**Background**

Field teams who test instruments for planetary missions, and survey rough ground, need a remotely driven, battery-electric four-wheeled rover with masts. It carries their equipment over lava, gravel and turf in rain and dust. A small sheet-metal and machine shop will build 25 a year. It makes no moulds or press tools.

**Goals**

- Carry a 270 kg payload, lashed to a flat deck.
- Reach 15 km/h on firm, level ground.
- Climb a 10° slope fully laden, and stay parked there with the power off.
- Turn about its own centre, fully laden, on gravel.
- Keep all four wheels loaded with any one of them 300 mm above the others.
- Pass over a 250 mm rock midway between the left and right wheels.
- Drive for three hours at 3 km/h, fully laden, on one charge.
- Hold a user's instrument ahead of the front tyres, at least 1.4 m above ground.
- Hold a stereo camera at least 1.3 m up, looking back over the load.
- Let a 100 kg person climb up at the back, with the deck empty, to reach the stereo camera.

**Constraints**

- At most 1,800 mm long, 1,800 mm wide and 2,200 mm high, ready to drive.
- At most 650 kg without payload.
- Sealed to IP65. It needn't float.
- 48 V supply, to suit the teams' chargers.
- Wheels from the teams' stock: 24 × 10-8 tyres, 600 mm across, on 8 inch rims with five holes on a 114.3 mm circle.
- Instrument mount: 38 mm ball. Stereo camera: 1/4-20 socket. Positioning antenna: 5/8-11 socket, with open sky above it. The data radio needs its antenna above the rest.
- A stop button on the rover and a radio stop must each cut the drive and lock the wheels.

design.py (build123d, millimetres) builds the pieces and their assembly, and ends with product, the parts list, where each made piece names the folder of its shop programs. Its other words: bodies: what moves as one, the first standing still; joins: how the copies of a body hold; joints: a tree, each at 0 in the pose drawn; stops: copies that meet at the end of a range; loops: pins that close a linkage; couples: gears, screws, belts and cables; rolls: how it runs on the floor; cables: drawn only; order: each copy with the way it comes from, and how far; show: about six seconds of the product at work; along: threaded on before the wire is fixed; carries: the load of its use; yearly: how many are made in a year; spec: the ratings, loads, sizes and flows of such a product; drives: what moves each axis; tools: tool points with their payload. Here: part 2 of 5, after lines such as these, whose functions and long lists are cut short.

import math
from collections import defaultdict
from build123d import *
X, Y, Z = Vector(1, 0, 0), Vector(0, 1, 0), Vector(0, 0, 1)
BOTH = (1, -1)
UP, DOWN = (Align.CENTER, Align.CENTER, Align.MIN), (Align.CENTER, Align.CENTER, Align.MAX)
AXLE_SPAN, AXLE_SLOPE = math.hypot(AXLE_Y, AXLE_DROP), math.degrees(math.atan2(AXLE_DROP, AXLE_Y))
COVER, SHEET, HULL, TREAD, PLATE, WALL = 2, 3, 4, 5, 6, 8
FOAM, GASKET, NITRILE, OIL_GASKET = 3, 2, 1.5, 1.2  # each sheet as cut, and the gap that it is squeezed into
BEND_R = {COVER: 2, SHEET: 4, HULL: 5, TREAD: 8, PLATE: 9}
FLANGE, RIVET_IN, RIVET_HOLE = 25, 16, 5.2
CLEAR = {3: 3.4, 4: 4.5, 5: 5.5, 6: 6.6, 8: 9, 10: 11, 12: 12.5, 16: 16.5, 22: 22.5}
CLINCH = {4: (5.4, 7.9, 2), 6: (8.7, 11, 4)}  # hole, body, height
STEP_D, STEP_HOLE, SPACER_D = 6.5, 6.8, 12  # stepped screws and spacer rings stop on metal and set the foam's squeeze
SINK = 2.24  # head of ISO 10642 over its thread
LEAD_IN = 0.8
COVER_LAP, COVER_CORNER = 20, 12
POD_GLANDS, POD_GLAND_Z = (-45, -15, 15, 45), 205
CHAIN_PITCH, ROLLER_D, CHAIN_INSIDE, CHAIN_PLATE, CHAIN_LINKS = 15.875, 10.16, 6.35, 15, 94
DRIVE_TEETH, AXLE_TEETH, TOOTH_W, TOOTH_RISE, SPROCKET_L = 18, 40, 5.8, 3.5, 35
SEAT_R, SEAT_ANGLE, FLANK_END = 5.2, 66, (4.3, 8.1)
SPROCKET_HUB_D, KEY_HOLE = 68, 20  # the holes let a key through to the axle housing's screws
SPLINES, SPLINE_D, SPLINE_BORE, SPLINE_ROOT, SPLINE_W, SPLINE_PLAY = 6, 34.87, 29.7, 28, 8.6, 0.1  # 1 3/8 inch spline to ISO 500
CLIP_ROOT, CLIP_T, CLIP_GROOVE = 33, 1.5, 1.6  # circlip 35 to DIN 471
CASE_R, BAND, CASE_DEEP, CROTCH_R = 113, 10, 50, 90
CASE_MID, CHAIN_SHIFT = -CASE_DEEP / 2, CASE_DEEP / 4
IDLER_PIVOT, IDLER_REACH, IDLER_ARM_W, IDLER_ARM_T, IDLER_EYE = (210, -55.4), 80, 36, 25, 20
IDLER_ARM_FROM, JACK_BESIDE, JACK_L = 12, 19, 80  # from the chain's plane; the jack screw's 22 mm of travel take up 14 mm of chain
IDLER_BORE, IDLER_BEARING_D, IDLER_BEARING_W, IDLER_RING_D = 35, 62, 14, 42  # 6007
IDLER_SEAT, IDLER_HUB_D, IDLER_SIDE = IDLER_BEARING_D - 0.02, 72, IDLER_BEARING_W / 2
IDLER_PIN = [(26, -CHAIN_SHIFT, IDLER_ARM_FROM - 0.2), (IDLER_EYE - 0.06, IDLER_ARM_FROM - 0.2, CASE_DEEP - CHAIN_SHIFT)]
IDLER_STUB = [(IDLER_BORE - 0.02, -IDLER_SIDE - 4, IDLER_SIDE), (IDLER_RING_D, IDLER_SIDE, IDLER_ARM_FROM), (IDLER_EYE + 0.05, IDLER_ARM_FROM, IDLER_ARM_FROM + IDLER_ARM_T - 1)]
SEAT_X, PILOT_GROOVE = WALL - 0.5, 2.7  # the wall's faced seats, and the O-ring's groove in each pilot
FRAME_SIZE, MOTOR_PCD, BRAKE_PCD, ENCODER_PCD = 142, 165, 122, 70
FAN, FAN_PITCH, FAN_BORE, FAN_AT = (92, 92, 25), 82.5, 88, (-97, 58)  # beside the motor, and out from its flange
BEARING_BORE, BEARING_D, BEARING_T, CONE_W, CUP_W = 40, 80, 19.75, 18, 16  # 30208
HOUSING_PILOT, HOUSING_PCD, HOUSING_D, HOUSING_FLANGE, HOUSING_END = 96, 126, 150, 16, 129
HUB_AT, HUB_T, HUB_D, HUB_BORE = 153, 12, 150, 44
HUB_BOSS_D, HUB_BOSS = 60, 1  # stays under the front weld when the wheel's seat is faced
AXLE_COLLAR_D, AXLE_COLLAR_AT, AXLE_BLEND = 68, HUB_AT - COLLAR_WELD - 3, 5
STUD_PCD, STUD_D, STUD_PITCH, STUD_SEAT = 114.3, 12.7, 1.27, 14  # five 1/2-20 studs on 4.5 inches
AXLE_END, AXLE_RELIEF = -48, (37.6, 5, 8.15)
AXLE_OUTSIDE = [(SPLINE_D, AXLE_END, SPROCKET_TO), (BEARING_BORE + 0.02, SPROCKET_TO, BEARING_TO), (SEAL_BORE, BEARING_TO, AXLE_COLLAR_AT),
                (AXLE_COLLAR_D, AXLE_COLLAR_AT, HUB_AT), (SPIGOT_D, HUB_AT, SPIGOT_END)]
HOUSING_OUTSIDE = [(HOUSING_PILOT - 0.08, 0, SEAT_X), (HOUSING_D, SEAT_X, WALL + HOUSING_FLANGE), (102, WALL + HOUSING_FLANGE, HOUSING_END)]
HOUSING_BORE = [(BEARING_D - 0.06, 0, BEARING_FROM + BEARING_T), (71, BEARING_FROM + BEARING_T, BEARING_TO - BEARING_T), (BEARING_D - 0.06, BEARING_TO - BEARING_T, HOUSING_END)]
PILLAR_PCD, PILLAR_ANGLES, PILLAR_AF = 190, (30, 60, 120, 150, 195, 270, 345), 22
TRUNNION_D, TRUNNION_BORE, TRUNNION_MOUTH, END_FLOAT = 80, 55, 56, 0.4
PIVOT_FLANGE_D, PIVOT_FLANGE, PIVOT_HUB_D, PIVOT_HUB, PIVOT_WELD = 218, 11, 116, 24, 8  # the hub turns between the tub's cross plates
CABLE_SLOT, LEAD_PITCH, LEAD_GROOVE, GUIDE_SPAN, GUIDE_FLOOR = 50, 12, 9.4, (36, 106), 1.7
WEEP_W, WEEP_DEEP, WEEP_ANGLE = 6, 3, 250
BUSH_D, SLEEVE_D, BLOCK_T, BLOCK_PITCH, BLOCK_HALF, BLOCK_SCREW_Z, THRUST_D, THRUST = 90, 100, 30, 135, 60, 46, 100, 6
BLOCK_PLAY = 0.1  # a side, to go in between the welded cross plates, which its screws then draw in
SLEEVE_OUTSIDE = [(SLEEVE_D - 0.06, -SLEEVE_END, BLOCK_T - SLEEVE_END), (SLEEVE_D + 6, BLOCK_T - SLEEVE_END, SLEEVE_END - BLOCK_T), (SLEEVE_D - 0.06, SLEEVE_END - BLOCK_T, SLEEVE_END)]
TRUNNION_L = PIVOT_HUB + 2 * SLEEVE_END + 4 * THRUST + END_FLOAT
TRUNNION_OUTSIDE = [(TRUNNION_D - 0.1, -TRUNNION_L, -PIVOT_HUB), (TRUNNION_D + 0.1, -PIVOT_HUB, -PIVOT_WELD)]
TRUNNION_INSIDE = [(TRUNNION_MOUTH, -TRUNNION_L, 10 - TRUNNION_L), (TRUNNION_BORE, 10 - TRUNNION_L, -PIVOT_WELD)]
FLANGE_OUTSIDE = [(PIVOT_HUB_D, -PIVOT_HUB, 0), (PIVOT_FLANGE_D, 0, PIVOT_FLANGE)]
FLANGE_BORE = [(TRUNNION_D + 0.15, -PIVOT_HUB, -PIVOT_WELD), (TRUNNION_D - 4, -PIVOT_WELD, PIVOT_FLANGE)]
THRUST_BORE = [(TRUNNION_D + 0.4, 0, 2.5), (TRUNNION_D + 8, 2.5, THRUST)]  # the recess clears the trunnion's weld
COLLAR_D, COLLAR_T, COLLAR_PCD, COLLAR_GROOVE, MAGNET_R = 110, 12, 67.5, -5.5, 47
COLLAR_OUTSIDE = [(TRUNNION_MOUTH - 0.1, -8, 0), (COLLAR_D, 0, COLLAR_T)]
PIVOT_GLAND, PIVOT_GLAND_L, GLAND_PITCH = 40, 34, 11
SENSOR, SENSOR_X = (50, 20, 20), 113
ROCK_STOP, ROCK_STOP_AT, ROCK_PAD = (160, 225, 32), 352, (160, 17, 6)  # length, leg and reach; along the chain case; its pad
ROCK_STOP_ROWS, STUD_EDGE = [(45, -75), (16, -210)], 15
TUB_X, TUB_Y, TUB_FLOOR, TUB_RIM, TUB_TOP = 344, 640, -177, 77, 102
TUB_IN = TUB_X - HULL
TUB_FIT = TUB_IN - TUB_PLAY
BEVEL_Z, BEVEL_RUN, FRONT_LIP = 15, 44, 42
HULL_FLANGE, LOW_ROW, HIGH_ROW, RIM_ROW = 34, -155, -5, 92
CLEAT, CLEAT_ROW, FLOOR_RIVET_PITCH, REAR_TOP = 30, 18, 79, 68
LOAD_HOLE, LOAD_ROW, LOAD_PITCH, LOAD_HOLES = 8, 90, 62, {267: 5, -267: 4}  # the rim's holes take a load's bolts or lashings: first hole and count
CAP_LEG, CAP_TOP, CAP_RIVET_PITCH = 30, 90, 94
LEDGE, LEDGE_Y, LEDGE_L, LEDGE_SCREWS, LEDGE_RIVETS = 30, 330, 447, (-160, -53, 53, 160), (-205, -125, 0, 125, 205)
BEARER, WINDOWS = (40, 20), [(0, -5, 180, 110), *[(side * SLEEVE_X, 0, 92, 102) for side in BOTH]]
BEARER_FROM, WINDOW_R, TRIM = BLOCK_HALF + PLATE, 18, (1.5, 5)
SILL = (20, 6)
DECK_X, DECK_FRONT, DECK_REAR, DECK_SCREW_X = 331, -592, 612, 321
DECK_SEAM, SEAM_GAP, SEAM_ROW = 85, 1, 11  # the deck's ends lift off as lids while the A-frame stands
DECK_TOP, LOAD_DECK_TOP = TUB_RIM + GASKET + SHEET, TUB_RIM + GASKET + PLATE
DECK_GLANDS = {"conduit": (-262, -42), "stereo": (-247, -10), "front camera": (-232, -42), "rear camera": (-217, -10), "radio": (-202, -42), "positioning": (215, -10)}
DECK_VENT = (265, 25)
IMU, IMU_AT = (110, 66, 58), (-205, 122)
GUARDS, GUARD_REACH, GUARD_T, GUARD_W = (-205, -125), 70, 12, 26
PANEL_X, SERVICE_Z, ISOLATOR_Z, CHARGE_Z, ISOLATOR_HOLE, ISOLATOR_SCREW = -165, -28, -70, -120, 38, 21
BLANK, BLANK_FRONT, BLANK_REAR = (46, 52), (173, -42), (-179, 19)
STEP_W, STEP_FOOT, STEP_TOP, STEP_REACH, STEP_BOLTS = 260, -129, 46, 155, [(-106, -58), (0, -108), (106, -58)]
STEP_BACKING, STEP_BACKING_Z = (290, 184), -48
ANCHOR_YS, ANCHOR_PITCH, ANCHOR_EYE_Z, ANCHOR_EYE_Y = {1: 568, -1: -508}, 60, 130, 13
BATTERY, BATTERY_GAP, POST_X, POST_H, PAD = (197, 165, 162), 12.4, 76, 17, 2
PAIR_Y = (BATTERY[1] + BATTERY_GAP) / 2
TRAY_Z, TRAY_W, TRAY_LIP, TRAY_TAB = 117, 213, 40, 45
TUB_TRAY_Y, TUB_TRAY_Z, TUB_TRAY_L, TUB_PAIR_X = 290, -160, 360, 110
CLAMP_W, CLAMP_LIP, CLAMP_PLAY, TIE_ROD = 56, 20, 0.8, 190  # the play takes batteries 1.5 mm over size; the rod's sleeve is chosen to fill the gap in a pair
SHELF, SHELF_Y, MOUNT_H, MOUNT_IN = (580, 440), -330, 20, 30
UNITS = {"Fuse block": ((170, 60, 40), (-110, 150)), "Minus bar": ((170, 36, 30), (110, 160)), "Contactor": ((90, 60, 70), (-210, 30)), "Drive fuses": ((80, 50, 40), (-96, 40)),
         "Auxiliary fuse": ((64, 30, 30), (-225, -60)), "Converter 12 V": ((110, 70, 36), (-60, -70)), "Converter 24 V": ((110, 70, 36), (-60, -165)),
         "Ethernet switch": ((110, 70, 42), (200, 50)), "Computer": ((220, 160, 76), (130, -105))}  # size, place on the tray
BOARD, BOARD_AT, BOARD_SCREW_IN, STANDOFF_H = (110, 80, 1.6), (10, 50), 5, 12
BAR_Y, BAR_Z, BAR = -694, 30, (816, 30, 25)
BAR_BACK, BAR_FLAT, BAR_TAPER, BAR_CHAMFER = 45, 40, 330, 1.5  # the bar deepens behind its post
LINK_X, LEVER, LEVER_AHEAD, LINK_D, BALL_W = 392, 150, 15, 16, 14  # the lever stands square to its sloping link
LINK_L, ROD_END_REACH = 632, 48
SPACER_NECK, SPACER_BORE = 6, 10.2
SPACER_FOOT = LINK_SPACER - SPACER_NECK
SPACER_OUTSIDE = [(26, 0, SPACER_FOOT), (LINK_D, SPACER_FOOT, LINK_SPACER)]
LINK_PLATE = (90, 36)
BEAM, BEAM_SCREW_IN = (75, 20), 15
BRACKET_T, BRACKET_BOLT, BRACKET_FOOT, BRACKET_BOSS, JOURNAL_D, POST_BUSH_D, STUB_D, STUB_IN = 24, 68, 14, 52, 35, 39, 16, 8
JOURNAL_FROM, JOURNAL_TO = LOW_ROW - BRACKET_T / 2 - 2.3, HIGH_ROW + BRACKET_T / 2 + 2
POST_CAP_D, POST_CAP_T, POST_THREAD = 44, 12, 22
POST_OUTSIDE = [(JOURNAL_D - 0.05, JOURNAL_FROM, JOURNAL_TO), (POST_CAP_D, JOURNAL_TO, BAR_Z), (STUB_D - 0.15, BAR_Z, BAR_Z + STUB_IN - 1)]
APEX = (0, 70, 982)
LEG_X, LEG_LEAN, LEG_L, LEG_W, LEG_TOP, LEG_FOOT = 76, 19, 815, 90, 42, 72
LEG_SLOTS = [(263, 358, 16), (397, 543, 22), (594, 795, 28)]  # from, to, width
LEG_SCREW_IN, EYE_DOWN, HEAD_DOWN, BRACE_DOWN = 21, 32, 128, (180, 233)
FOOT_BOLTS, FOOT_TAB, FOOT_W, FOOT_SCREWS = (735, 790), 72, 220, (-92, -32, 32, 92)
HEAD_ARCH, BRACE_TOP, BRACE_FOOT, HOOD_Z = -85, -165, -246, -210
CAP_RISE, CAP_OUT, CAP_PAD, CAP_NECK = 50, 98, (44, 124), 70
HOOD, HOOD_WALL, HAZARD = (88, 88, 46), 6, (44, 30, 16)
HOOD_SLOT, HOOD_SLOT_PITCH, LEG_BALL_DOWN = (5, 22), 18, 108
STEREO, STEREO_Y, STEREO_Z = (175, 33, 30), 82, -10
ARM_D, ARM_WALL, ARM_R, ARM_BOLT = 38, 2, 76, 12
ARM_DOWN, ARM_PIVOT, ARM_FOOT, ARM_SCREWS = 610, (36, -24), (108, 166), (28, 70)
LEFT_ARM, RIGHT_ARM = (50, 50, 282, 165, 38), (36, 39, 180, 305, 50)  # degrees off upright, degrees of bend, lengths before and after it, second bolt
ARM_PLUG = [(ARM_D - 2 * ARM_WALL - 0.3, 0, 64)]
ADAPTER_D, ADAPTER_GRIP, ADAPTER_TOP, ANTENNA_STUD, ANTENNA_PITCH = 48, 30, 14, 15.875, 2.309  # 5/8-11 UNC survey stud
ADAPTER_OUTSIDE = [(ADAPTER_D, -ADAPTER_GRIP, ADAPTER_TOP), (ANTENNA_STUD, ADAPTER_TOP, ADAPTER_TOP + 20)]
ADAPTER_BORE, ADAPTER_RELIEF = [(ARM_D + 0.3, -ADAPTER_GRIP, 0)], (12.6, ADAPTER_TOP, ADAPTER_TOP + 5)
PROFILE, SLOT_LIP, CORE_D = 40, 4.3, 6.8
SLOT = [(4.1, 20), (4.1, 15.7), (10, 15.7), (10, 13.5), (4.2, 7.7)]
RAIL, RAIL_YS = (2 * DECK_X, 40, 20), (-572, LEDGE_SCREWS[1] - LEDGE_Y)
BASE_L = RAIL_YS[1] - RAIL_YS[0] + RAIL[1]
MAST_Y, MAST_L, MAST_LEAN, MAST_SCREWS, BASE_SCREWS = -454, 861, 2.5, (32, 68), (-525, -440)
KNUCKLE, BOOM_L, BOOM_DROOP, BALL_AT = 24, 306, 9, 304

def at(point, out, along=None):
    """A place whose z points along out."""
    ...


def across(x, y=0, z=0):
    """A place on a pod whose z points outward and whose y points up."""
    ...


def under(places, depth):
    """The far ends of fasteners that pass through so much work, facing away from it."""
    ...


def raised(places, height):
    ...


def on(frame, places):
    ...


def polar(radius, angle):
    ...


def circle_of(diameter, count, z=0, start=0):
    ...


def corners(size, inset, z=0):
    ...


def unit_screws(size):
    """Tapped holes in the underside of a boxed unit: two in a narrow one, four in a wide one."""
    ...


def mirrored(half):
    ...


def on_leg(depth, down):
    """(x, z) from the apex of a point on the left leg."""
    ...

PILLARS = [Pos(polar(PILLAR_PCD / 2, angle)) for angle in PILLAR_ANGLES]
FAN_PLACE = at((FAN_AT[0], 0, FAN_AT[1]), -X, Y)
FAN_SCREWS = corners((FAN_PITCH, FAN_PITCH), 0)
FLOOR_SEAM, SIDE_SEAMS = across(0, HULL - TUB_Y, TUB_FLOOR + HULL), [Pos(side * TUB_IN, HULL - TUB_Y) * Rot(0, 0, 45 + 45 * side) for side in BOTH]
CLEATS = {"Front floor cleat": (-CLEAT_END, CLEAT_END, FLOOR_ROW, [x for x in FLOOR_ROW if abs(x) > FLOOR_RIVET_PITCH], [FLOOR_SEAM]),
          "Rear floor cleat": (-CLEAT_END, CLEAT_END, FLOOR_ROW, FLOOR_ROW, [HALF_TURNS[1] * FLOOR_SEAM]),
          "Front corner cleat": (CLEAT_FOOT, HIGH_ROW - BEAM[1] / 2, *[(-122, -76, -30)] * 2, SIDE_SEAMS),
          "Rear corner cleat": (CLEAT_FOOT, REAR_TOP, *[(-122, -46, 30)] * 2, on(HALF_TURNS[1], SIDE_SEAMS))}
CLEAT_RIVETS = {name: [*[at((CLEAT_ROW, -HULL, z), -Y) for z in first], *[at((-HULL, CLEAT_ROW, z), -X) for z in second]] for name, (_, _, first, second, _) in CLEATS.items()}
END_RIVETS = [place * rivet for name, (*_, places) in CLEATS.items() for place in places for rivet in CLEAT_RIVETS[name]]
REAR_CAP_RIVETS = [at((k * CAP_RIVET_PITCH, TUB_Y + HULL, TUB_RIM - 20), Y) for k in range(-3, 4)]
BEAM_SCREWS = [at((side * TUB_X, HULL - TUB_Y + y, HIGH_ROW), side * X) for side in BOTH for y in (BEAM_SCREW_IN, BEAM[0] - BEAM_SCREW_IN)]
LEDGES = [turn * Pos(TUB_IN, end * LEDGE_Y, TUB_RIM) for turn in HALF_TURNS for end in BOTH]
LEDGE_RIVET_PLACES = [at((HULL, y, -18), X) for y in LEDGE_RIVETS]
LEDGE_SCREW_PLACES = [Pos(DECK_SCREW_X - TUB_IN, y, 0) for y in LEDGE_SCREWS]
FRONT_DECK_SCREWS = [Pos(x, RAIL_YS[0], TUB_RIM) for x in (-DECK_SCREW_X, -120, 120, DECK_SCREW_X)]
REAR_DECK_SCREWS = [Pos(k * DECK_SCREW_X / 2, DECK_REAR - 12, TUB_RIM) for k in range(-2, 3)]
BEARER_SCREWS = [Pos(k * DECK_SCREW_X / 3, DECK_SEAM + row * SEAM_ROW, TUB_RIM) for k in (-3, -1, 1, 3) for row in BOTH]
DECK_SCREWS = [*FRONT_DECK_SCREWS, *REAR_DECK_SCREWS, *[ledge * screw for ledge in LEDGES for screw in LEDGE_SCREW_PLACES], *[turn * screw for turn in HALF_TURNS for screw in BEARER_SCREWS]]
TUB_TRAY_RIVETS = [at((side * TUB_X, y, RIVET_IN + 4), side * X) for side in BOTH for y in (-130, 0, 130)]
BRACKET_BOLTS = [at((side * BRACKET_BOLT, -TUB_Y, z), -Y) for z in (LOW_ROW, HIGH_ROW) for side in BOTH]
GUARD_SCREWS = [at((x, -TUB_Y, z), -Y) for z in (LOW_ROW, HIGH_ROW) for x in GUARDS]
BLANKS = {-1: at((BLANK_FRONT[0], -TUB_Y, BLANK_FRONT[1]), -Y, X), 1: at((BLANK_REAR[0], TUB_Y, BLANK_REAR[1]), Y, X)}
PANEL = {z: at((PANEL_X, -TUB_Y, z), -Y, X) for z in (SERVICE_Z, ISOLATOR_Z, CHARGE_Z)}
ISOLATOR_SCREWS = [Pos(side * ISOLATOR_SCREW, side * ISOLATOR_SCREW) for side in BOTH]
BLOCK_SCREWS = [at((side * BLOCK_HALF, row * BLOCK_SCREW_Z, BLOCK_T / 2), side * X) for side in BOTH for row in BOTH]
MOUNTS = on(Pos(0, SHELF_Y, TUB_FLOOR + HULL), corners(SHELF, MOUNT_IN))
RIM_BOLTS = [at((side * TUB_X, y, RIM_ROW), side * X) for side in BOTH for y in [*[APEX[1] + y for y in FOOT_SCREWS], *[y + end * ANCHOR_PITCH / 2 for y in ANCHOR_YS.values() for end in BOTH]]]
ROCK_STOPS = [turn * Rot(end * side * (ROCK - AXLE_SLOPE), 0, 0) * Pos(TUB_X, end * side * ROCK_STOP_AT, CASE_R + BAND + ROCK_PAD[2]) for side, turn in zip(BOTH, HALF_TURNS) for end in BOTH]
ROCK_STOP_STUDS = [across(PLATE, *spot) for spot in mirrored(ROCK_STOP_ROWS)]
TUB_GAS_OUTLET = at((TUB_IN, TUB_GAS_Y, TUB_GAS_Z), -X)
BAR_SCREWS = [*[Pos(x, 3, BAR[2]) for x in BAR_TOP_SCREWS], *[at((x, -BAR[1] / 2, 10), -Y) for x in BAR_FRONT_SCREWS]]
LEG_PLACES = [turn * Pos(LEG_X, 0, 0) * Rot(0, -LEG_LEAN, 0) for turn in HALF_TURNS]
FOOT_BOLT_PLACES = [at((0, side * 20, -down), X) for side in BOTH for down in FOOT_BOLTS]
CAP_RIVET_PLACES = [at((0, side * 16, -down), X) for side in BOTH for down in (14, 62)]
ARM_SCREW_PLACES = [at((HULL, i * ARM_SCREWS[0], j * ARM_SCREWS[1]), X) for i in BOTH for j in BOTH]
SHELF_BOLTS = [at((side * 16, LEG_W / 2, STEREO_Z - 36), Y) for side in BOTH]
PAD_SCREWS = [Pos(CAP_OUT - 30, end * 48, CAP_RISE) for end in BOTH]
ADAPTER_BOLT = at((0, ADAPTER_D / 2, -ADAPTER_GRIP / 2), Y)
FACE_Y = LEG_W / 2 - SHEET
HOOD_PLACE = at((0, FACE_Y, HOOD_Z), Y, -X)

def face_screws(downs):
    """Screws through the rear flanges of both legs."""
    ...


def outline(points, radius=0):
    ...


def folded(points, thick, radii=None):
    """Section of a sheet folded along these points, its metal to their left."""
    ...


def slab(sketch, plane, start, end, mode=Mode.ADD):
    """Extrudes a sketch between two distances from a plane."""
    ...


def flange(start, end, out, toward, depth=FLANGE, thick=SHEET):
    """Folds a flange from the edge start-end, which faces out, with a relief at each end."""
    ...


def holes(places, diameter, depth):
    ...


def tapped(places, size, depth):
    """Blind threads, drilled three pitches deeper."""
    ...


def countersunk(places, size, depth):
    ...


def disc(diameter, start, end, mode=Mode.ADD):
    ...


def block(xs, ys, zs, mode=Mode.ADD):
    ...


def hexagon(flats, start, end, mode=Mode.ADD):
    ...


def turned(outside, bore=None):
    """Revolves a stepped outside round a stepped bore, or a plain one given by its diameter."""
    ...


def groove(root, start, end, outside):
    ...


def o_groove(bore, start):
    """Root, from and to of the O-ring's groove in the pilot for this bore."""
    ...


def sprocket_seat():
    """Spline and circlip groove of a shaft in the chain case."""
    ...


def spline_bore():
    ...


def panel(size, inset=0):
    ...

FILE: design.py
def make_battery_pad():
    with BuildPart() as pad:
        with BuildSketch():
            RectangleRounded(BATTERY[0], 2 * BATTERY[1] + BATTERY_GAP, 6)
            Circle(CLEAR[8] / 2, mode=Mode.SUBTRACT)
        extrude(amount=PAD)
    return pad.part


def make_battery_clamp():
    """A cross whose four lips embrace a pair of batteries"""
    with BuildPart() as clamp:
        for plane, half in ((Plane.XZ, BATTERY[0] / 2), (Plane.YZ, PAIR_Y + BATTERY[1] / 2)):
            reach = half + CLAMP_PLAY + COVER
            slab(folded(mirrored([(reach, -CLAMP_LIP), (reach, COVER)]), COVER), plane, -CLAMP_W / 2, CLAMP_W / 2)
        Hole(CLEAR[6] / 2)
    return clamp.part


# ---------------------------------------------------------------- Drive and pivots


def pitch_radius(teeth):
    return CHAIN_PITCH / 2 / math.sin(math.pi / teeth)


def tip_diameter(teeth):
    return round(2 * (pitch_radius(teeth) + TOOTH_RISE))


# The chain's top run leaves both sprockets at CHAIN_LEAVES; a roller stands on top of the drive sprocket.
CHAIN_LEAVES = 90 + math.degrees(math.asin((pitch_radius(AXLE_TEETH) - pitch_radius(DRIVE_TEETH)) / AXLE_SPAN))
FIRST_ROLLER = (CHAIN_LEAVES - 90 - AXLE_SLOPE) * DRIVE_TEETH / 360 % 1
TOP_RUN = AXLE_SPAN * math.sin(math.radians(CHAIN_LEAVES)) / CHAIN_PITCH
AXLE_PHASE = CHAIN_LEAVES - AXLE_SLOPE - (FIRST_ROLLER - TOP_RUN) % 1 * 360 / AXLE_TEETH
ROW_FROM, ROW_TO, HUB_END = CHAIN_SHIFT - TOOTH_W / 2, CHAIN_SHIFT + TOOTH_W / 2, SPROCKET_L / 2
DRIVE_SPROCKET = [(SPROCKET_HUB_D, -HUB_END, -ROW_TO), (tip_diameter(DRIVE_TEETH), -ROW_TO, ROW_TO), (SPROCKET_HUB_D, ROW_TO, HUB_END)]
IDLER_SPROCKET = [(IDLER_HUB_D, -IDLER_SIDE, -TOOTH_W / 2), (tip_diameter(DRIVE_TEETH), -TOOTH_W / 2, TOOTH_W / 2), (IDLER_HUB_D, TOOTH_W / 2, IDLER_SIDE)]
AXLE_SPROCKET = [(SPROCKET_HUB_D, -HUB_END, ROW_FROM), (tip_diameter(AXLE_TEETH), ROW_FROM, ROW_TO), (SPROCKET_HUB_D, ROW_TO, HUB_END)]


def tooth_gap():
    """One gap to ISO 606 about its roller's centre, x outward."""
    with BuildSketch() as gap:
        with BuildLine():
            seat = CenterArc((0, 0), SEAT_R, 180 - SEAT_ANGLE, 2 * SEAT_ANGLE)
            flank = TangentArc(seat @ 0, FLANK_END, tangent=-(seat % 0))
            mirror(flank, Plane.XZ)
            Line(FLANK_END, (FLANK_END[0], -FLANK_END[1]))
        make_face()
    return gap.sketch


def make_drive_sprocket():
    with BuildPart() as sprocket:
        turned(DRIVE_SPROCKET, SPLINE_BORE)
        groove(SPROCKET_HUB_D, -ROW_FROM, ROW_FROM, tip_diameter(DRIVE_TEETH) + 1)
        with BuildSketch():
            with PolarLocations(pitch_radius(DRIVE_TEETH), DRIVE_TEETH, 90):
                add(tooth_gap())
            add(spline_bore())
        extrude(amount=HUB_END, both=True, mode=Mode.SUBTRACT)
    return sprocket.part


def make_axle_sprocket():
    with BuildPart() as sprocket:
        turned(AXLE_SPROCKET, SPLINE_BORE)
        with BuildSketch():
            with PolarLocations(pitch_radius(AXLE_TEETH), AXLE_TEETH, AXLE_PHASE):
                add(tooth_gap())
            add(spline_bore())
            with PolarLocations(HOUSING_PCD / 2, 6):
                Circle(KEY_HOLE / 2)
        extrude(amount=HUB_END, both=True, mode=Mode.SUBTRACT)
    return sprocket.part


def make_idler_sprocket():
    with BuildPart() as sprocket:
        turned(IDLER_SPROCKET, IDLER_SEAT)
        with BuildSketch(), PolarLocations(pitch_radius(DRIVE_TEETH), DRIVE_TEETH):
            add(tooth_gap())
        extrude(amount=TOOTH_W, both=True, mode=Mode.SUBTRACT)
    return sprocket.part


def make_idler_arm():
    """Swings on its pin beside the chain; the chain's pull keeps it on the jack screw under the idler."""
    with BuildPart() as arm:
        with BuildSketch(Plane.XY.offset(IDLER_ARM_FROM)):
            SlotCenterPoint((IDLER_REACH / 2, 0), (0, 0), IDLER_ARM_W)
            with Locations((0, 0), (IDLER_REACH, 0)):
                Circle(IDLER_EYE / 2, mode=Mode.SUBTRACT)
        extrude(amount=IDLER_ARM_T)
    return arm.part


def make_idler_pin():
    """Stands between wall and cover, screwed to both."""
    with BuildPart() as pin:
        turned(IDLER_PIN)
        Hole(10 / 2)
    return pin.part


def make_idler_stub():
    with BuildPart() as stub:
        turned(IDLER_STUB)
        groove(CLIP_ROOT, -IDLER_SIDE - CLIP_GROOVE, -IDLER_SIDE, IDLER_BORE + 1)
    return stub.part


def make_fan_bracket():
    """Lies under two of the motor's screws; the fan blows the pod's air across the motor's ribs and round the aluminium shell."""
    with BuildPart() as bracket:
        slab(folded([(FAN_AT[0], FAN_AT[1] + FAN[0] / 2 + 4), (FAN_AT[0], 0), (-44, 0)], COVER), Plane.XZ, -FRAME_SIZE / 2, FRAME_SIZE / 2)
        disc(FRAME_SIZE + 2, 0, COVER, Mode.SUBTRACT)
        holes(raised(MOTOR_SCREWS, COVER), CLEAR[10], COVER)
        holes([FAN_PLACE], FAN_BORE, COVER)
        holes(on(FAN_PLACE, FAN_SCREWS), CLINCH[4][0], COVER)
    return bracket.part


def make_axle_shaft():
    with BuildPart() as shaft:
        turned(AXLE_OUTSIDE)
        fillet(shaft.edges().filter_by(GeomType.CIRCLE).filter_by_position(Axis.Z, AXLE_COLLAR_AT - 0.1, AXLE_COLLAR_AT + 0.1).sort_by(SortBy.RADIUS)[0], AXLE_BLEND)
        groove(*AXLE_RELIEF, BEARING_BORE + 1)  # run-out of the M40 x 1.5 thread
        sprocket_seat()
    return shaft.part


def make_wheel_hub():
    with BuildPart() as hub:
        with BuildSketch():
            Circle(HUB_D / 2)
            with PolarLocations(STUD_PCD / 2, 5):
                Circle(STUD_SEAT / 2, mode=Mode.SUBTRACT)
        extrude(amount=HUB_T)
        disc(HUB_BOSS_D, HUB_T, HUB_T + HUB_BOSS)
        with Locations(at((0, 0, 0), -Z)):
            CounterSinkHole(HUB_BORE / 2, HUB_BORE / 2 + LEAD_IN, HUB_T + HUB_BOSS, 90)
    return hub.part


def make_axle_housing():
    with BuildPart() as housing:
        turned(HOUSING_OUTSIDE, HOUSING_BORE)
        groove(*o_groove(HOUSING_PILOT, PILOT_GROOVE), HOUSING_PILOT)
        holes(circle_of(HOUSING_PCD, 6, WALL + HOUSING_FLANGE), 10, WALL + HOUSING_FLANGE)
    return housing.part


def make_pivot_pillar():
    with BuildPart() as pillar:
        hexagon(PILLAR_AF, 0, CASE_DEEP)
        Hole(10 / 2)
    return pillar.part


def make_pivot_flange():
    """The leads rise through the slot, outside the chain case and behind the unbroken hub; rain that follows them leaves by the weep groove."""
    with BuildPart() as plate:
        turned(FLANGE_OUTSIDE, FLANGE_BORE)
        block((-CABLE_SLOT / 2, CABLE_SLOT / 2), (0, PIVOT_FLANGE_D), (0, PIVOT_FLANGE), Mode.SUBTRACT)
        with BuildSketch(Plane.XY.offset(PIVOT_FLANGE)):
            Rectangle(PIVOT_FLANGE_D, WEEP_W, WEEP_ANGLE, (Align.MIN, Align.CENTER))
        extrude(amount=-WEEP_DEEP, mode=Mode.SUBTRACT)
        countersunk(under(PILLARS, 0), 10, PIVOT_FLANGE)
    return plate.part


def make_lead_guide():
    """Lines the flange's slot, so that no lead touches steel or its neighbour."""
    with BuildPart() as guide:
        block((0.1 - CABLE_SLOT / 2, CABLE_SLOT / 2 - 0.1), GUIDE_SPAN, (0, PIVOT_FLANGE - 0.2))
        with Locations((0, 0, GUIDE_FLOOR)), GridLocations(LEAD_PITCH, 0, len(POD_GLANDS), 1):
            Box(LEAD_GROOVE, PIVOT_FLANGE_D, PIVOT_FLANGE, align=UP, mode=Mode.SUBTRACT)
    return guide.part


def make_trunnion():
    with BuildPart() as trunnion:
        turned(TRUNNION_OUTSIDE, TRUNNION_INSIDE)
        tapped(under(circle_of(COLLAR_PCD, 6, start=30), TRUNNION_L), 6, 15)
    return trunnion.part


def make_pivot_collar():
    """Keeps the pod on, and shuts the trunnion's bore with an O-ring and a gland."""
    with BuildPart() as collar:
        turned(COLLAR_OUTSIDE)
        Hole(PIVOT_GLAND / 2)
        groove(*o_groove(TRUNNION_MOUTH, COLLAR_GROOVE), TRUNNION_MOUTH)
        holes(circle_of(COLLAR_PCD, 6, COLLAR_T, 30), CLEAR[6], COLLAR_T)
        holes([Pos(MAGNET_R, 0, COLLAR_T)], 6.1, 3)
    return collar.part


def make_pivot_sleeve():
    """One bore holds both bushes in line, and its length sets the pod's end float."""
    with BuildPart() as sleeve:
        turned(SLEEVE_OUTSIDE, BUSH_D)
    return sleeve.part


def make_thrust_washer():
    with BuildPart() as washer:
        turned([(THRUST_D, 0, THRUST)], THRUST_BORE)
    return washer.part


def make_pivot_block():
    with BuildPart() as bearing:
        block((BLOCK_PLAY - BLOCK_HALF, BLOCK_HALF - BLOCK_PLAY), (-BLOCK_HALF, TUB_RIM), (0, BLOCK_T))
        Hole(SLEEVE_D / 2)
        chamfer(bearing.edges().filter_by(GeomType.CIRCLE), LEAD_IN)
        tapped(BLOCK_SCREWS, 10, 22)
    return bearing.part


def make_rock_stop():
    """The top of the chain case lands flat on its pad; the long leg takes the couple to the hull's ledge and floor"""
    length, leg, reach = ROCK_STOP
    (_, upper), (lower, _) = ROCK_STOP_ROWS
    head = (ROCK_STOPS[0].inverse() * LEDGES[0] * LEDGE_RIVET_PLACES[2]).position
    with BuildPart() as stop:
        slab(folded([(reach, PLATE), (0, PLATE), (0, -leg)], PLATE), Plane.XZ, -length / 2, length / 2)
        taper = mirrored([(lower + STUD_EDGE, -leg), (length / 2, upper - STUD_EDGE), (length / 2, PLATE)])
        slab(outline(taper), Plane.YZ, 0, reach, Mode.INTERSECT)
        fillet(stop.edges().filter_by(Axis.Z).group_by(Axis.X)[-1], 4)
        holes(ROCK_STOP_STUDS, 8, PLATE)
        holes([across(PLATE, side * head.Y, head.Z) for side in BOTH], 12, PLATE)  # over the ledge's middle rivet
    return stop.part


def make_rock_pad():
    with BuildPart() as pad:
        with BuildSketch(), Locations((ROCK_STOP[2] - ROCK_PAD[1] / 2, 0)):
            RectangleRounded(ROCK_PAD[1], ROCK_PAD[0], 4)
        extrude(amount=-ROCK_PAD[2])
    return pad.part


# ---------------------------------------------------------------- Tub


def make_tub_hull():
    bevel_top = -TUB_Y + BEVEL_RUN * (TUB_TOP - BEVEL_Z) / (TUB_RIM - BEVEL_Z)
    with BuildPart() as hull:
        slab(folded(mirrored([(TUB_X, TUB_TOP), (TUB_X, TUB_FLOOR)])[::-1], HULL), Plane.XZ, -TUB_Y, TUB_Y)
        slab(outline([(-TUB_Y, BEVEL_Z), (bevel_top, TUB_TOP), (-TUB_Y, TUB_TOP)]), Plane.YZ, -TUB_X, TUB_X, Mode.SUBTRACT)
        holes(END_RIVETS, RIVET_HOLE, HULL)
        holes([ledge * rivet for ledge in LEDGES for rivet in LEDGE_RIVET_PLACES], RIVET_HOLE, HULL)
        holes(on(Pos(0, TUB_TRAY_Y, TUB_TRAY_Z), TUB_TRAY_RIVETS), RIVET_HOLE, HULL)
        holes([across(TUB_X)], PIVOT_HUB_D + 3, 2 * TUB_X)
        holes([across(TUB_X, first + k * LOAD_PITCH, LOAD_ROW) for first, count in LOAD_HOLES.items() for k in range(count)], LOAD_HOLE, 2 * TUB_X)
        holes(BEAM_SCREWS + [stop * screw for stop in ROCK_STOPS for screw in ROCK_STOP_STUDS], CLEAR[8], PLATE + HULL)
        holes(MOUNTS, CLEAR[6], HULL)
        holes([TUB_GAS_OUTLET], CLEAR[12], HULL)
        holes(RIM_BOLTS, CLINCH[6][0], HULL)
    return hull.part

def cleat(name):
    """An angle that laps a seam of the tub from inside, along z."""
    with BuildPart() as angle:
        slab(outline([(0, 0), (CLEAT, 0), (CLEAT, HULL), (HULL, HULL), (HULL, CLEAT), (0, CLEAT)]), Plane.XY, *CLEATS[name][:2])
        holes(CLEAT_RIVETS[name], RIVET_HOLE, 2 * HULL)
    return angle.part


def make_front_floor_cleat():
    with BuildPart() as angle:
        add(cleat("Front floor cleat"))
        holes(on(FLOOR_SEAM.inverse(), BRACKET_BOLTS[:2]), CLEAR[8], 2 * HULL)
        holes(on(FLOOR_SEAM.inverse(), GUARD_SCREWS[:2]), CLEAR[6], 2 * HULL)
    return angle.part


def make_rear_floor_cleat():
    return cleat("Rear floor cleat")


def make_front_corner_cleat():
    return cleat("Front corner cleat")


def make_rear_corner_cleat():
    return cleat("Rear corner cleat")


def tub_end_features(plate, end):
    """Corners that follow the hull's bends, rivets and the blanked port of an end plate."""
    fillet(plate.edges().filter_by(Axis.Y).group_by(Axis.Z)[0], BEND_R[HULL])
    holes(END_RIVETS, RIVET_HOLE, HULL)
    holes([BLANKS[end]], CLEAR[22], HULL)
    holes(on(BLANKS[end], corners(BLANK, 7)), CLINCH[4][0], HULL)


def make_tub_front():
    line = [(BEVEL_RUN + FRONT_LIP - TUB_Y, TUB_RIM), (BEVEL_RUN - TUB_Y, TUB_RIM), (-TUB_Y, BEVEL_Z), (-TUB_Y, TUB_FLOOR + HULL)]
    with BuildPart() as front:
        slab(folded(line, HULL), Plane.YZ, -TUB_FIT, TUB_FIT)
        tub_end_features(front, -1)
        holes(BRACKET_BOLTS, CLEAR[8], HULL)
        holes(GUARD_SCREWS, CLEAR[6], HULL)
        holes(FRONT_DECK_SCREWS, CLINCH[6][0], HULL)
        for z, diameter in ((SERVICE_Z, CLEAR[16]), (ISOLATOR_Z, ISOLATOR_HOLE), (CHARGE_Z, CLEAR[22])):
            holes([PANEL[z]], diameter, HULL)
        holes(on(PANEL[ISOLATOR_Z], ISOLATOR_SCREWS), CLEAR[5], HULL)
    return front.part


def make_tub_rear():
    with BuildPart() as rear:
        block((-TUB_FIT, TUB_FIT), (TUB_Y - HULL, TUB_Y), (TUB_FLOOR + HULL, REAR_TOP))
        tub_end_features(rear, 1)
        holes(REAR_CAP_RIVETS, RIVET_HOLE, 2 * HULL)
        holes([at((x, TUB_Y, z), Y) for x, z in STEP_BOLTS], CLEAR[10], HULL)
    return rear.part


def make_tub_cap():
    back = TUB_Y + HULL
    with BuildPart() as cap:
        slab(folded([(back, TUB_RIM - CAP_LEG), (back, TUB_RIM), (back - CAP_TOP, TUB_RIM)], HULL), Plane.YZ, -TUB_FIT, TUB_FIT)
        holes(REAR_CAP_RIVETS, RIVET_HOLE, HULL)
        holes(REAR_DECK_SCREWS, CLINCH[6][0], HULL)
    return cap.part


def make_deck_ledge():
    with BuildPart() as ledge:
        slab(folded([(0, -LEDGE), (0, 0), (-LEDGE, 0)], SHEET), Plane.XZ, -LEDGE_L / 2, LEDGE_L / 2)
        holes(LEDGE_RIVET_PLACES, RIVET_HOLE, HULL + SHEET)
        holes(LEDGE_SCREW_PLACES, CLINCH[6][0], SHEET)
    return ledge.part


def window_outline(window, out=0):
    x, z, wide, high = window
    with BuildSketch() as shape, Locations((x, z)):
        RectangleRounded(wide + 2 * out, high + 2 * out, WINDOW_R + out)
    return shape.sketch


def make_cross_plate():
    """Two of them make the cross member; the windows pass the leads"""
    floor = TUB_FLOOR + HULL
    with BuildPart() as plate:
        with BuildSketch():
            add(outline(mirrored([(TUB_FIT - 10, floor), (TUB_FIT, floor + 10), (TUB_FIT, TUB_RIM)])))
            for window in WINDOWS:
                add(window_outline(window), mode=Mode.SUBTRACT)
            with Locations(*[window[:2] for window in WINDOWS[1:]]), GridLocations(BLOCK_PITCH, 2 * BLOCK_SCREW_Z, 2, 2):
                Circle(CLEAR[10] / 2, mode=Mode.SUBTRACT)
            with Locations(*[(-SENSOR_X, screw.position.X) for screw in unit_screws(SENSOR)]):
                Circle(3, mode=Mode.SUBTRACT)
        extrude(amount=PLATE)
    return plate.part


def make_deck_bearer():
    """Backs a seam of the deck"""
    with BuildPart() as bearer:
        block((-TUB_FIT, TUB_FIT), (BEARER_FROM, BEARER_FROM + BEARER[0]), (TUB_RIM - BEARER[1], TUB_RIM))
        tapped(BEARER_SCREWS, 6, 13)
    return bearer.part


def make_deck_sill():
    """Carries the deck's gasket from one cross plate to the other, over the pivot's hub"""
    with BuildPart() as sill:
        block((TUB_IN - SILL[0], TUB_IN), (-BLOCK_HALF, BLOCK_HALF), (TUB_RIM - SILL[1], TUB_RIM))
    return sill.part


def deck_sheet(start, end, thick=SHEET, screw_hole=CLEAR[6]):
    with BuildPart() as sheet:
        with BuildSketch():
            with Locations((0, (start + end) / 2)):
                RectangleRounded(2 * DECK_X, end - start - SEAM_GAP, 3)
            with Locations(*raised(DECK_SCREWS, -TUB_RIM)):
                Circle(screw_hole / 2, mode=Mode.SUBTRACT)
        extrude(amount=thick)
    return sheet.part


def make_front_deck():
    return deck_sheet(DECK_FRONT, -DECK_SEAM)


def make_centre_deck():
    with BuildPart() as deck:
        add(deck_sheet(-DECK_SEAM, DECK_SEAM))
        holes([Pos(*spot, SHEET) for spot in DECK_GLANDS.values()], CLEAR[16], SHEET)
        holes([Pos(*DECK_VENT, SHEET)], CLEAR[12], SHEET)
    return deck.part


def make_rear_deck():
    """The payload stands on it."""
    with BuildPart() as deck:
        add(deck_sheet(DECK_SEAM, DECK_REAR, PLATE))
        holes([Pos(*IMU_AT, PLATE)], CLEAR[16], PLATE)
        holes(on(Pos(IMU_AT), unit_screws(IMU)), 6, PLATE)
    return deck.part


def make_deck_gasket():
    inner, outer = LEDGE_Y - LEDGE_L / 2, LEDGE_Y + LEDGE_L / 2
    with BuildPart() as gasket:
        add(deck_sheet(DECK_FRONT, DECK_REAR, FOAM, SPACER_D))
        with BuildSketch():
            for start, end in ((-outer - 5, -inner), (-BLOCK_HALF, BLOCK_HALF), (inner, DECK_REAR - LEDGE)):
                with Locations((0, (start + end) / 2)):
                    RectangleRounded(2 * (TUB_IN - LEDGE), end - start, 4)
        extrude(amount=FOAM, mode=Mode.SUBTRACT)
    return gasket.part


def make_tub_tray():
    """Carries the third battery string from side to side"""
    half = TUB_TRAY_L / 2
    with BuildPart() as tray:
        Box(2 * TUB_IN, TUB_TRAY_L, SHEET, align=UP)
        for side in BOTH:
            flange(*[(side * TUB_IN, end * (half - 18), 0) for end in BOTH], X * side, Z, HULL_FLANGE)
            flange(*[(end * (TUB_IN - 18), side * half, 0) for end in BOTH], Y * side, Z, TRAY_LIP)
        holes(TUB_TRAY_RIVETS, RIVET_HOLE, HULL + SHEET)
        holes([Pos(side * TUB_PAIR_X, 0, SHEET) for side in BOTH], CLINCH[6][0], SHEET)
    return tray.part


def make_electronics_tray():
    with BuildPart() as tray:
        slab(folded(mirrored([(SHELF[1] / 2, FLANGE), (SHELF[1] / 2, 0)])[::-1], SHEET), Plane.YZ, -SHELF[0] / 2, SHELF[0] / 2)
        holes(corners(SHELF, MOUNT_IN, SHEET), CLEAR[6], SHEET)
        for size, spot in UNITS.values():
            holes(on(Pos(spot), unit_screws(size)), CLEAR[5], SHEET)
        holes(on(Pos(BOARD_AT), corners(BOARD, BOARD_SCREW_IN, SHEET)), 4.2, SHEET)
    return tray.part


def make_controller_board():
    with BuildPart() as board:
        with BuildSketch():
            Rectangle(*BOARD[:2])
            with Locations(*corners(BOARD, BOARD_SCREW_IN)):
                Circle(1.6, mode=Mode.SUBTRACT)
        extrude(amount=BOARD[2])
    return board.part


def make_blanking_plate():
    with BuildPart() as plate:
        with BuildSketch():
            RectangleRounded(*BLANK, 6)
            with Locations(*corners(BLANK, 7)):
                Circle(CLEAR[4] / 2, mode=Mode.SUBTRACT)
        extrude(amount=COVER)
    return plate.part


def make_switch_guard():
    half = (HIGH_ROW - LOW_ROW) / 2
    outer, inner = half + GUARD_W / 2, half - GUARD_W / 2
    bow = [(22, GUARD_REACH - GUARD_W), (inner, 14), (inner, 0), (outer, 0), (outer, 26), (32, GUARD_REACH)]
    with BuildPart() as guard:
        slab(outline(mirrored(bow), 3), Plane.XY, -GUARD_T / 2, GUARD_T / 2)
        tapped([at((side * half, 0, 0), -Y) for side in BOTH], 6, 14)
    return guard.part


def make_rear_step():
    with BuildPart() as step:
        slab(folded([(STEP_REACH, STEP_TOP), (0, STEP_TOP), (0, STEP_FOOT)], TREAD), Plane.YZ, -STEP_W / 2, STEP_W / 2)
        with BuildSketch() as plan:
            add(outline(mirrored([(STEP_W / 2, 0), (STEP_W / 2, 30), (60, STEP_REACH)])))
            fillet(plan.vertices().group_by(Axis.Y)[-1], 50)
        extrude(amount=-STEP_FOOT, both=True, mode=Mode.INTERSECT)
        fillet(step.edges().filter_by(Axis.Y).group_by(Axis.Z)[0], 8)
        holes([at((x, TREAD, z), Y) for x, z in STEP_BOLTS], CLEAR[10], TREAD)
    return step.part


def make_step_backing():
    """Spreads the pull of the step's bolts over the rear plate"""
    with BuildPart() as plate:
        with BuildSketch():
            with Locations((0, STEP_BACKING_Z)):
                RectangleRounded(*STEP_BACKING, COVER_CORNER)
            with Locations(*STEP_BOLTS):
                Circle(CLEAR[10] / 2, mode=Mode.SUBTRACT)
        extrude(amount=PLATE)
    return plate.part


def make_stay_anchor():
    rise = ANCHOR_EYE_Z - RIM_ROW
    with BuildPart() as anchor:
        with BuildSketch():
            add(outline([(-45, -9.5), (45, -9.5), (45, 8), (ANCHOR_EYE_Y + 9, rise + 12), (ANCHOR_EYE_Y - 9, rise + 12), (-45, 8)], 4))
            with GridLocations(ANCHOR_PITCH, 0, 2, 1):
                Circle(CLEAR[6] / 2, mode=Mode.SUBTRACT)
            with Locations((ANCHOR_EYE_Y, rise)):
                Circle(4.2, mode=Mode.SUBTRACT)
        extrude(amount=HULL / 2, both=True)
    return anchor.part


# ---------------------------------------------------------------- Differential


def bracket_outline():
    reach, half = -BAR_Y - TUB_Y, BRACKET_BOLT + 15
    with BuildSketch() as shape:
        add(outline(mirrored([(BRACKET_BOSS / 2, 0), (BRACKET_BOSS / 2, reach - BRACKET_FOOT), (half, reach - BRACKET_FOOT), (half, reach)])))
        fillet(shape.vertices().group_by(Axis.Y)[1].sort_by(Axis.X)[1:3], 20)
        Circle(BRACKET_BOSS / 2)
    return shape.sketch


def make_post_bracket():
    with BuildPart() as bracket:
        slab(bracket_outline(), Plane.XY, -BRACKET_T / 2, BRACKET_T / 2)
        Hole(POST_BUSH_D / 2)
        holes([at((side * BRACKET_BOLT, -BAR_Y - TUB_Y, 0), Y) for side in BOTH], CLEAR[8], BRACKET_FOOT)
    return bracket.part


def make_front_beam():
    """Carries the upper bracket's pull to both sides of the hull"""
    with BuildPart() as beam:
        with Locations((0, HULL - TUB_Y + BEAM[0] / 2, HIGH_ROW)):
            Box(2 * TUB_IN, *BEAM)
        tapped(raised(BRACKET_BOLTS[2:] + BEAM_SCREWS, -HULL), 8, 24)
        holes(GUARD_SCREWS[2:], CLEAR[6], HULL + BEAM[0])
    return beam.part


def make_differential_post():
    with BuildPart() as post:
        turned(POST_OUTSIDE)
        tapped([at((0, 0, JOURNAL_FROM), -Z)], 8, POST_THREAD)
    return post.part


def make_post_cap():
    with BuildPart() as cap:
        turned([(POST_CAP_D, 0, POST_CAP_T)], CLEAR[8])
    return cap.part


def bar_plate():
    with BuildPart() as plate:
        plan = mirrored([(BAR[0] / 2, -BAR[1] / 2), (BAR[0] / 2, BAR[1] / 2), (BAR_TAPER, BAR[1] / 2), (BAR_FLAT, BAR_BACK)])
        slab(outline(plan, 5), Plane.XY, 0, BAR[2])
    return plate.part


def make_differential_bar():
    with BuildPart() as bar:
        add(bar_plate())
        edge = Vector(-BAR[1] / 2, BAR[2])
        slab(outline([edge, edge + X * BAR_CHAMFER, edge - Y * BAR_CHAMFER]), Plane.YZ, -BAR[0], BAR[0], Mode.SUBTRACT)  # clears the guard's bend
        holes([at((0, 0, 0), -Z)], STUB_D, STUB_IN)
        holes([Pos(side * LINK_X, 0, BAR[2]) for side in BOTH], 10, BAR[2])
        tapped(BAR_SCREWS, 6, 12)
    return bar.part


def make_bar_guard():
    front, top = -BAR[1] / 2 - COVER, BAR[2] + COVER
    with BuildPart() as guard:
        slab(folded([(BAR[1] / 2, top), (front, top), (front, 0)], COVER), Plane.YZ, -BAR[0] / 2, BAR[0] / 2)
        holes(raised(BAR_SCREWS, COVER), CLEAR[6], COVER)
        holes([Pos(side * LINK_X, 0, top) for side in BOTH], CLEAR[10], COVER)
    return guard.part


def make_link_rod():
    with BuildPart() as rod:
        Cylinder(LINK_D / 2, LINK_L)
        tapped([at(Z * (end * LINK_L / 2), Z * end) for end in BOTH], 10, 30)
    return rod.part


def make_spacer_sleeve():
    """The bore's mouth stays square: the narrow face of the rod end's ball bears next to it."""
    with BuildPart() as spacer:
        turned(SPACER_OUTSIDE)
        Hole(SPACER_BORE / 2)
    return spacer.part


def make_link_plate():
    """Spreads the moment of the link's pin over the pod's wall"""
    with BuildPart() as plate:
        with BuildSketch():
            add(panel(LINK_PLATE))
            with GridLocations(2 * LEVER_AHEAD, 0, 2, 1):
                Circle(CLEAR[10] / 2, mode=Mode.SUBTRACT)
        extrude(amount=SPACER_FOOT)
    return plate.part


# ---------------------------------------------------------------- A-frame


def leg_depth(down):
    return LEG_TOP + (LEG_FOOT - LEG_TOP) * down / LEG_L


def make_frame_leg():
    half = LEG_W / 2
    with BuildPart() as leg:
        slab(folded([(-LEG_FOOT, -half), (0, -half), (0, half), (-LEG_FOOT, half)], SHEET), Plane.XY, -LEG_L, 0)
        with BuildSketch(Plane.XZ):
            add(outline([(-LEG_TOP, 0), (-LEG_FOOT, 0), (-LEG_FOOT, -LEG_L)]))
            for start, end, width in LEG_SLOTS:
                middle, tip = (start + end) / 2, end - width / 2
                SlotCenterPoint((-leg_depth(middle) / 2 - 3, -middle), (-leg_depth(tip) / 2 - 3, -tip), width)
        extrude(amount=half, both=True, mode=Mode.SUBTRACT)
        holes([at((-LEG_SCREW_IN, half, -down), Y) for down in (EYE_DOWN, HEAD_DOWN, *BRACE_DOWN)], CLEAR[6], LEG_W)
        holes(FOOT_BOLT_PLACES + on(Pos(0, 0, -ARM_DOWN), ARM_SCREW_PLACES), CLEAR[6], HULL + SHEET)
        holes(CAP_RIVET_PLACES, RIVET_HOLE, SHEET)
    return leg.part


def make_leg_foot():
    knee = on_leg(SHEET, (TUB_IN - on_leg(SHEET, 0)[0]) / math.sin(math.radians(LEG_LEAN)))
    sole = DECK_TOP + 0.5 - APEX[2]
    with BuildPart() as foot:
        slab(folded([(TUB_IN, sole), knee, on_leg(SHEET, FOOT_BOLTS[0] - 18)], HULL), Plane.XZ, -FOOT_TAB / 2, FOOT_TAB / 2)
        slab(outline(mirrored([(FOOT_W / 2, sole), (FOOT_W / 2, sole + 26), (FOOT_TAB / 2, knee[1] - 20)])), Plane.YZ, TUB_IN - HULL, TUB_IN)
        holes(on(LEG_PLACES[0], FOOT_BOLT_PLACES), CLEAR[6], 2 * HULL)
        holes([across(TUB_IN, y, RIM_ROW - APEX[2]) for y in FOOT_SCREWS], CLEAR[6], HULL)
    return foot.part


def make_leg_cap():
    """An instrument pad on top of each leg."""
    neck, brim = Vector(on_leg(SHEET, -8)), Vector(CAP_OUT, CAP_RISE)
    way = (brim - neck).normalized()
    flare = Plane((neck.X, 0, neck.Y), x_dir=Y, z_dir=(way.Y, 0, -way.X))
    with BuildPart() as cap:
        slab(folded([on_leg(SHEET, 76), neck, neck + way * 6], HULL), Plane.XZ, -CAP_NECK / 2, CAP_NECK / 2)
        slab(outline(mirrored([(CAP_NECK / 2, 6), (CAP_PAD[1] / 2, 30)])), flare, -HULL, 0)
        slab(folded([neck + way * 30, brim, brim - X * CAP_PAD[0]], HULL), Plane.XZ, -CAP_PAD[1] / 2, CAP_PAD[1] / 2)
        holes(on(LEG_PLACES[0], CAP_RIVET_PLACES), RIVET_HOLE, 3 * SHEET)
        holes(PAD_SCREWS, CLEAR[6], HULL)
    return cap.part


def make_head_plate():
    tip = HEAD_DOWN + 22
    with BuildPart() as plate:
        slab(outline(mirrored([(48, HEAD_ARCH), on_leg(36, tip), on_leg(9, tip), (on_leg(9, 0)[0] - 1, 0)])), Plane.XZ, -FACE_Y, SHEET - FACE_Y)
        flange((-46, FACE_Y, 0), (46, FACE_Y, 0), Z, -Y, FACE_Y - 1)
        holes(face_screws((EYE_DOWN, HEAD_DOWN)) + SHELF_BOLTS, CLEAR[6], 2 * SHEET)
    return plate.part


def make_cross_brace():
    lean = math.radians(LEG_LEAN)
    edge = [(LEG_X - 9 / math.cos(lean) - z * math.tan(lean), z) for z in (BRACE_FOOT, BRACE_TOP)]
    with BuildPart() as brace:
        slab(outline(mirrored(edge), 3), Plane.XZ, -FACE_Y, SHEET - FACE_Y)
        flange((-100, FACE_Y, BRACE_FOOT), (100, FACE_Y, BRACE_FOOT), -Z, -Y)
        holes(face_screws(BRACE_DOWN), CLEAR[6], 2 * SHEET)
        holes(under(on(HOOD_PLACE, unit_screws(HAZARD)), 0), CLEAR[5], SHEET)
    return brace.part


def make_camera_shelf():
    with BuildPart() as shelf:
        slab(folded([(STEREO_Y + 16, STEREO_Z), (FACE_Y, STEREO_Z), (FACE_Y, STEREO_Z - 48)], SHEET), Plane.YZ, -32, 32)
        holes([*SHELF_BOLTS, Pos(0, STEREO_Y, STEREO_Z)], CLEAR[6], SHEET)
    return shelf.part


def make_camera_hood():
    with BuildPart() as hood:
        with BuildSketch():
            RectangleRounded(*HOOD[:2], 32)
        extrude(amount=HOOD[2])
        chamfer(hood.edges().group_by(Axis.Z)[-1], 3)
        with BuildSketch(Plane.XY.offset(HULL)):
            RectangleRounded(HOOD[0] - 2 * HOOD_WALL, HOOD[1] - 2 * HOOD_WALL, 32 - HOOD_WALL)
        extrude(amount=HOOD[2], mode=Mode.SUBTRACT)
        with BuildSketch(Plane.YZ), Locations((0, HOOD[2] / 2)), GridLocations(HOOD_SLOT_PITCH, 0, 2, 1):
            RectangleRounded(*HOOD_SLOT, 2)
        extrude(amount=HOOD[0], both=True, mode=Mode.SUBTRACT)
        holes(unit_screws(HAZARD), CLEAR[5], HULL)
        holes([at((0, -HOOD[1] / 2, HULL + HAZARD[2] / 2), -Y)], 8, HOOD_WALL)
    return hood.part


def arm_root(arm):
    """The foot of an arm's tube, from the middle of its bracket."""
    return Pos(ARM_PIVOT[0], 0, ARM_PIVOT[1]) * Rot(0, arm[0] + LEG_LEAN, 0) * Pos(0, 0, -ARM_BOLT)


def arm_bolts(arm, out=0):
    return [at((0, ARM_D / 2 + out, z), Y) for z in (ARM_BOLT, arm[4])]


def make_arm_foot():
    ear = 27
    with BuildPart() as foot:
        with BuildSketch(Plane.YZ):
            Rectangle(ARM_D + 5 * HULL, ARM_FOOT[1])
            with GridLocations(0, ARM_FOOT[1] - ear, 1, 2):
                RectangleRounded(ARM_FOOT[0], ear, 10)
        extrude(amount=HULL)
        holes(ARM_SCREW_PLACES, CLEAR[6], HULL)
    return foot.part


def make_arm_cheek():
    waist = 56
    with BuildPart() as cheek:
        slab(outline([(HULL, -waist), (14, -waist), (50, -44), (78, -22), (78, 6), (14, waist), (HULL, waist)]), Plane.XZ, -HULL / 2, HULL / 2)
        for arm in (LEFT_ARM, RIGHT_ARM):
            holes(on(arm_root(arm), arm_bolts(arm)), CLEAR[6], ARM_D)
    return cheek.part


def make_arm_plug():
    """Keeps the bolts from crushing the tube"""
    with BuildPart() as plug:
        turned(ARM_PLUG)
        holes(arm_bolts(LEFT_ARM) + arm_bolts(RIGHT_ARM)[1:], CLEAR[6], ARM_D)
    return plug.part


def arm_top(arm):
    """The free end of an arm, which starts along z and bends toward -x."""
    _, bend, before, after, _ = arm
    return Pos(0, 0, before) * Rot(0, -bend, 0) * Pos(0, 0, after)


def arm_tube(arm):
    with BuildPart() as tube:
        with BuildLine():
            FilletPolyline((0, 0, 0), (0, 0, arm[2]), arm_top(arm).position, radius=ARM_R)
        with BuildSketch():
            Circle(ARM_D / 2)
            Circle(ARM_D / 2 - ARM_WALL, mode=Mode.SUBTRACT)
        sweep()
        holes(arm_bolts(arm), CLEAR[6], ARM_D)
    return tube.part


def make_left_arm():
    with BuildPart() as arm:
        add(arm_tube(LEFT_ARM))
        holes([arm_top(LEFT_ARM) * ADAPTER_BOLT], CLEAR[6], ADAPTER_D)
    return arm.part


def make_right_arm():
    return arm_tube(RIGHT_ARM)


def make_antenna_adapter():
    with BuildPart() as adapter:
        turned(ADAPTER_OUTSIDE)
        disc(*ADAPTER_BORE[0], Mode.SUBTRACT)
        groove(*ADAPTER_RELIEF, ANTENNA_STUD + 1)
        holes([ADAPTER_BOLT], CLEAR[6], ADAPTER_D)
    return adapter.part


# ---------------------------------------------------------------- Front mast


def mast_section():
    with BuildSketch() as section:
        RectangleRounded(PROFILE, PROFILE, 4)
        Circle(CORE_D / 2, mode=Mode.SUBTRACT)
        with PolarLocations(0, 4):
            add(outline(mirrored(SLOT)), mode=Mode.SUBTRACT)
        with GridLocations(30, 30, 2, 2):
            Circle(2.7, mode=Mode.SUBTRACT)
    return section.sketch


def mast_profile(length, tapped_end=None):
    with BuildPart() as profile:
        extrude(mast_section(), length)
        if tapped_end:
            holes([tapped_end], 8, 24)
    return profile.part


def make_mast_post():
    return mast_profile(MAST_L, Pos(0, 0, MAST_L))


def make_mast_boom():
    return mast_profile(BOOM_L, at((0, 0, 0), -Z))


def make_base_rail():
    return mast_profile(BASE_L)


def cross_rail(y):
    with BuildPart() as rail:
        with BuildSketch(Plane.YZ):
            RectangleRounded(*RAIL[1:], 2, align=(Align.CENTER, Align.MIN))
        extrude(amount=RAIL[0] / 2, both=True)
        holes([Pos(screw.position.X, 0, RAIL[2]) for screw in DECK_SCREWS if abs(screw.position.Y - y) < 1], CLEAR[6], RAIL[2])
        countersunk([at((0, 0, 0), -Z)], 8, RAIL[2])
    return rail.part


def make_front_rail():
    return cross_rail(RAIL_YS[0])


def make_rear_rail():
    return cross_rail(RAIL_YS[1])


def make_mast_gusset():
    """Its origin is the post's foot."""
    with BuildPart() as gusset:
        with BuildSketch():
            add(outline([(-98, -38), (48, -38), (48, 4), (16, 84), (-26, 84), (-98, 4)], 5))
            with Locations(*[(y - MAST_Y, -PROFILE / 2 - 1) for y in BASE_SCREWS], *[polar(up, 90 + MAST_LEAN) for up in MAST_SCREWS]):
                Circle(CLEAR[8] / 2, mode=Mode.SUBTRACT)
        extrude(amount=PLATE)
    return gusset.part


# ---------------------------------------------------------------- Standard parts

BUTTON_HEADS = {4: (7.6, 2.2, 2.5), 5: (9.5, 2.75, 3), 6: (10.5, 3.3, 4), 8: (14, 4.4, 5), 10: (17.5, 5.5, 6)}  # across, high, key
CAP_HEADS = {3: (5.5, 2.5), 4: (7, 3), 5: (8.5, 4), 6: (10, 5), 6.35: (9.5, 4.8), 8: (13, 6), 10: (16, 8)}
NUTS = {6: (10, 5.2, 7), 8: (13, 6.8, 9.2), 10: (16, 8.4, 11.4)}  # flats, hexagon, with the insert


def button_screw(size, length):
    wide, high, key = BUTTON_HEADS[size]
    with BuildPart() as screw:
        with BuildSketch(Plane.XZ):
            with BuildLine():
                side = Polyline((0.33 * wide, high), (0, high), (0, -length), (size / 2, -length), (size / 2, 0), (wide / 2, 0))
                RadiusArc(side @ 0, side @ 1, wide / 2)
            make_face()
        revolve(axis=Axis.Z)
        hexagon(key, 0.4 * high, high, Mode.SUBTRACT)
    return screw.part


def make_cover_screw():
    with BuildPart() as screw:
        add(button_screw(5, 1))
        add(round_part((STEP_D, -COVER - GASKET, 0), (4, -10, 0)))
    return screw.part


def cap_screw(size, length):
    with BuildPart() as screw:
        disc(size, -length, 0)
        disc(CAP_HEADS[size][0], 0, size)
        hexagon(CAP_HEADS[size][1], 0.45 * size, size, Mode.SUBTRACT)
    return screw.part


def sunk_screw(size, length):
    with BuildPart() as screw:
        disc(size, -length, 0)
        Cone(size / 2, SINK * size / 2, (SINK - 1) * size / 2, align=DOWN)
        hexagon(BUTTON_HEADS[size][2], -0.44 * size, 0, Mode.SUBTRACT)
    return screw.part


def hex_bolt(size, length):
    with BuildPart() as bolt:
        disc(size, -length, 0)
        hexagon(NUTS[size][0], 0, 0.64 * size)
    return bolt.part


def plain_nut(size, flats, high):
    with BuildPart() as nut:
        hexagon(flats, 0, high)
        Hole(size / 2)
    return nut.part


def lock_nut(size):
    flats, high, over = NUTS[size]
    with BuildPart() as nut:
        hexagon(flats, 0, high)
        disc(0.9 * flats, high, over)
        Hole(size / 2)
    return nut.part


def rivet(size, grip):
    with BuildPart() as pin:
        with BuildSketch(Plane.XZ):
            with BuildLine():
                shank = Polyline((0.875 * size, 0), (size / 2, 0), (size / 2, -grip), (0.875 * size, -grip))
                middle = Line((0, 0.6 * size), (0, -grip - 0.6 * size))
                for end in (0, 1):
                    TangentArc(middle @ end, shank @ end, tangent=(1, 0))
            make_face()
        revolve(axis=Axis.Z)
    return pin.part


def round_part(*steps, bore=0):
    """Steps of (diameter, from, to) about one bore: rods, washers, bushes, seals, clinch nuts."""
    with BuildPart() as part:
        for step in steps:
            disc(*step)
        if bore:
            Hole(bore / 2)
    return part.part


def clinch_nut(size):
    return round_part((CLINCH[size][0], -0.9, 0), (CLINCH[size][1], 0, CLINCH[size][2]), bore=size)
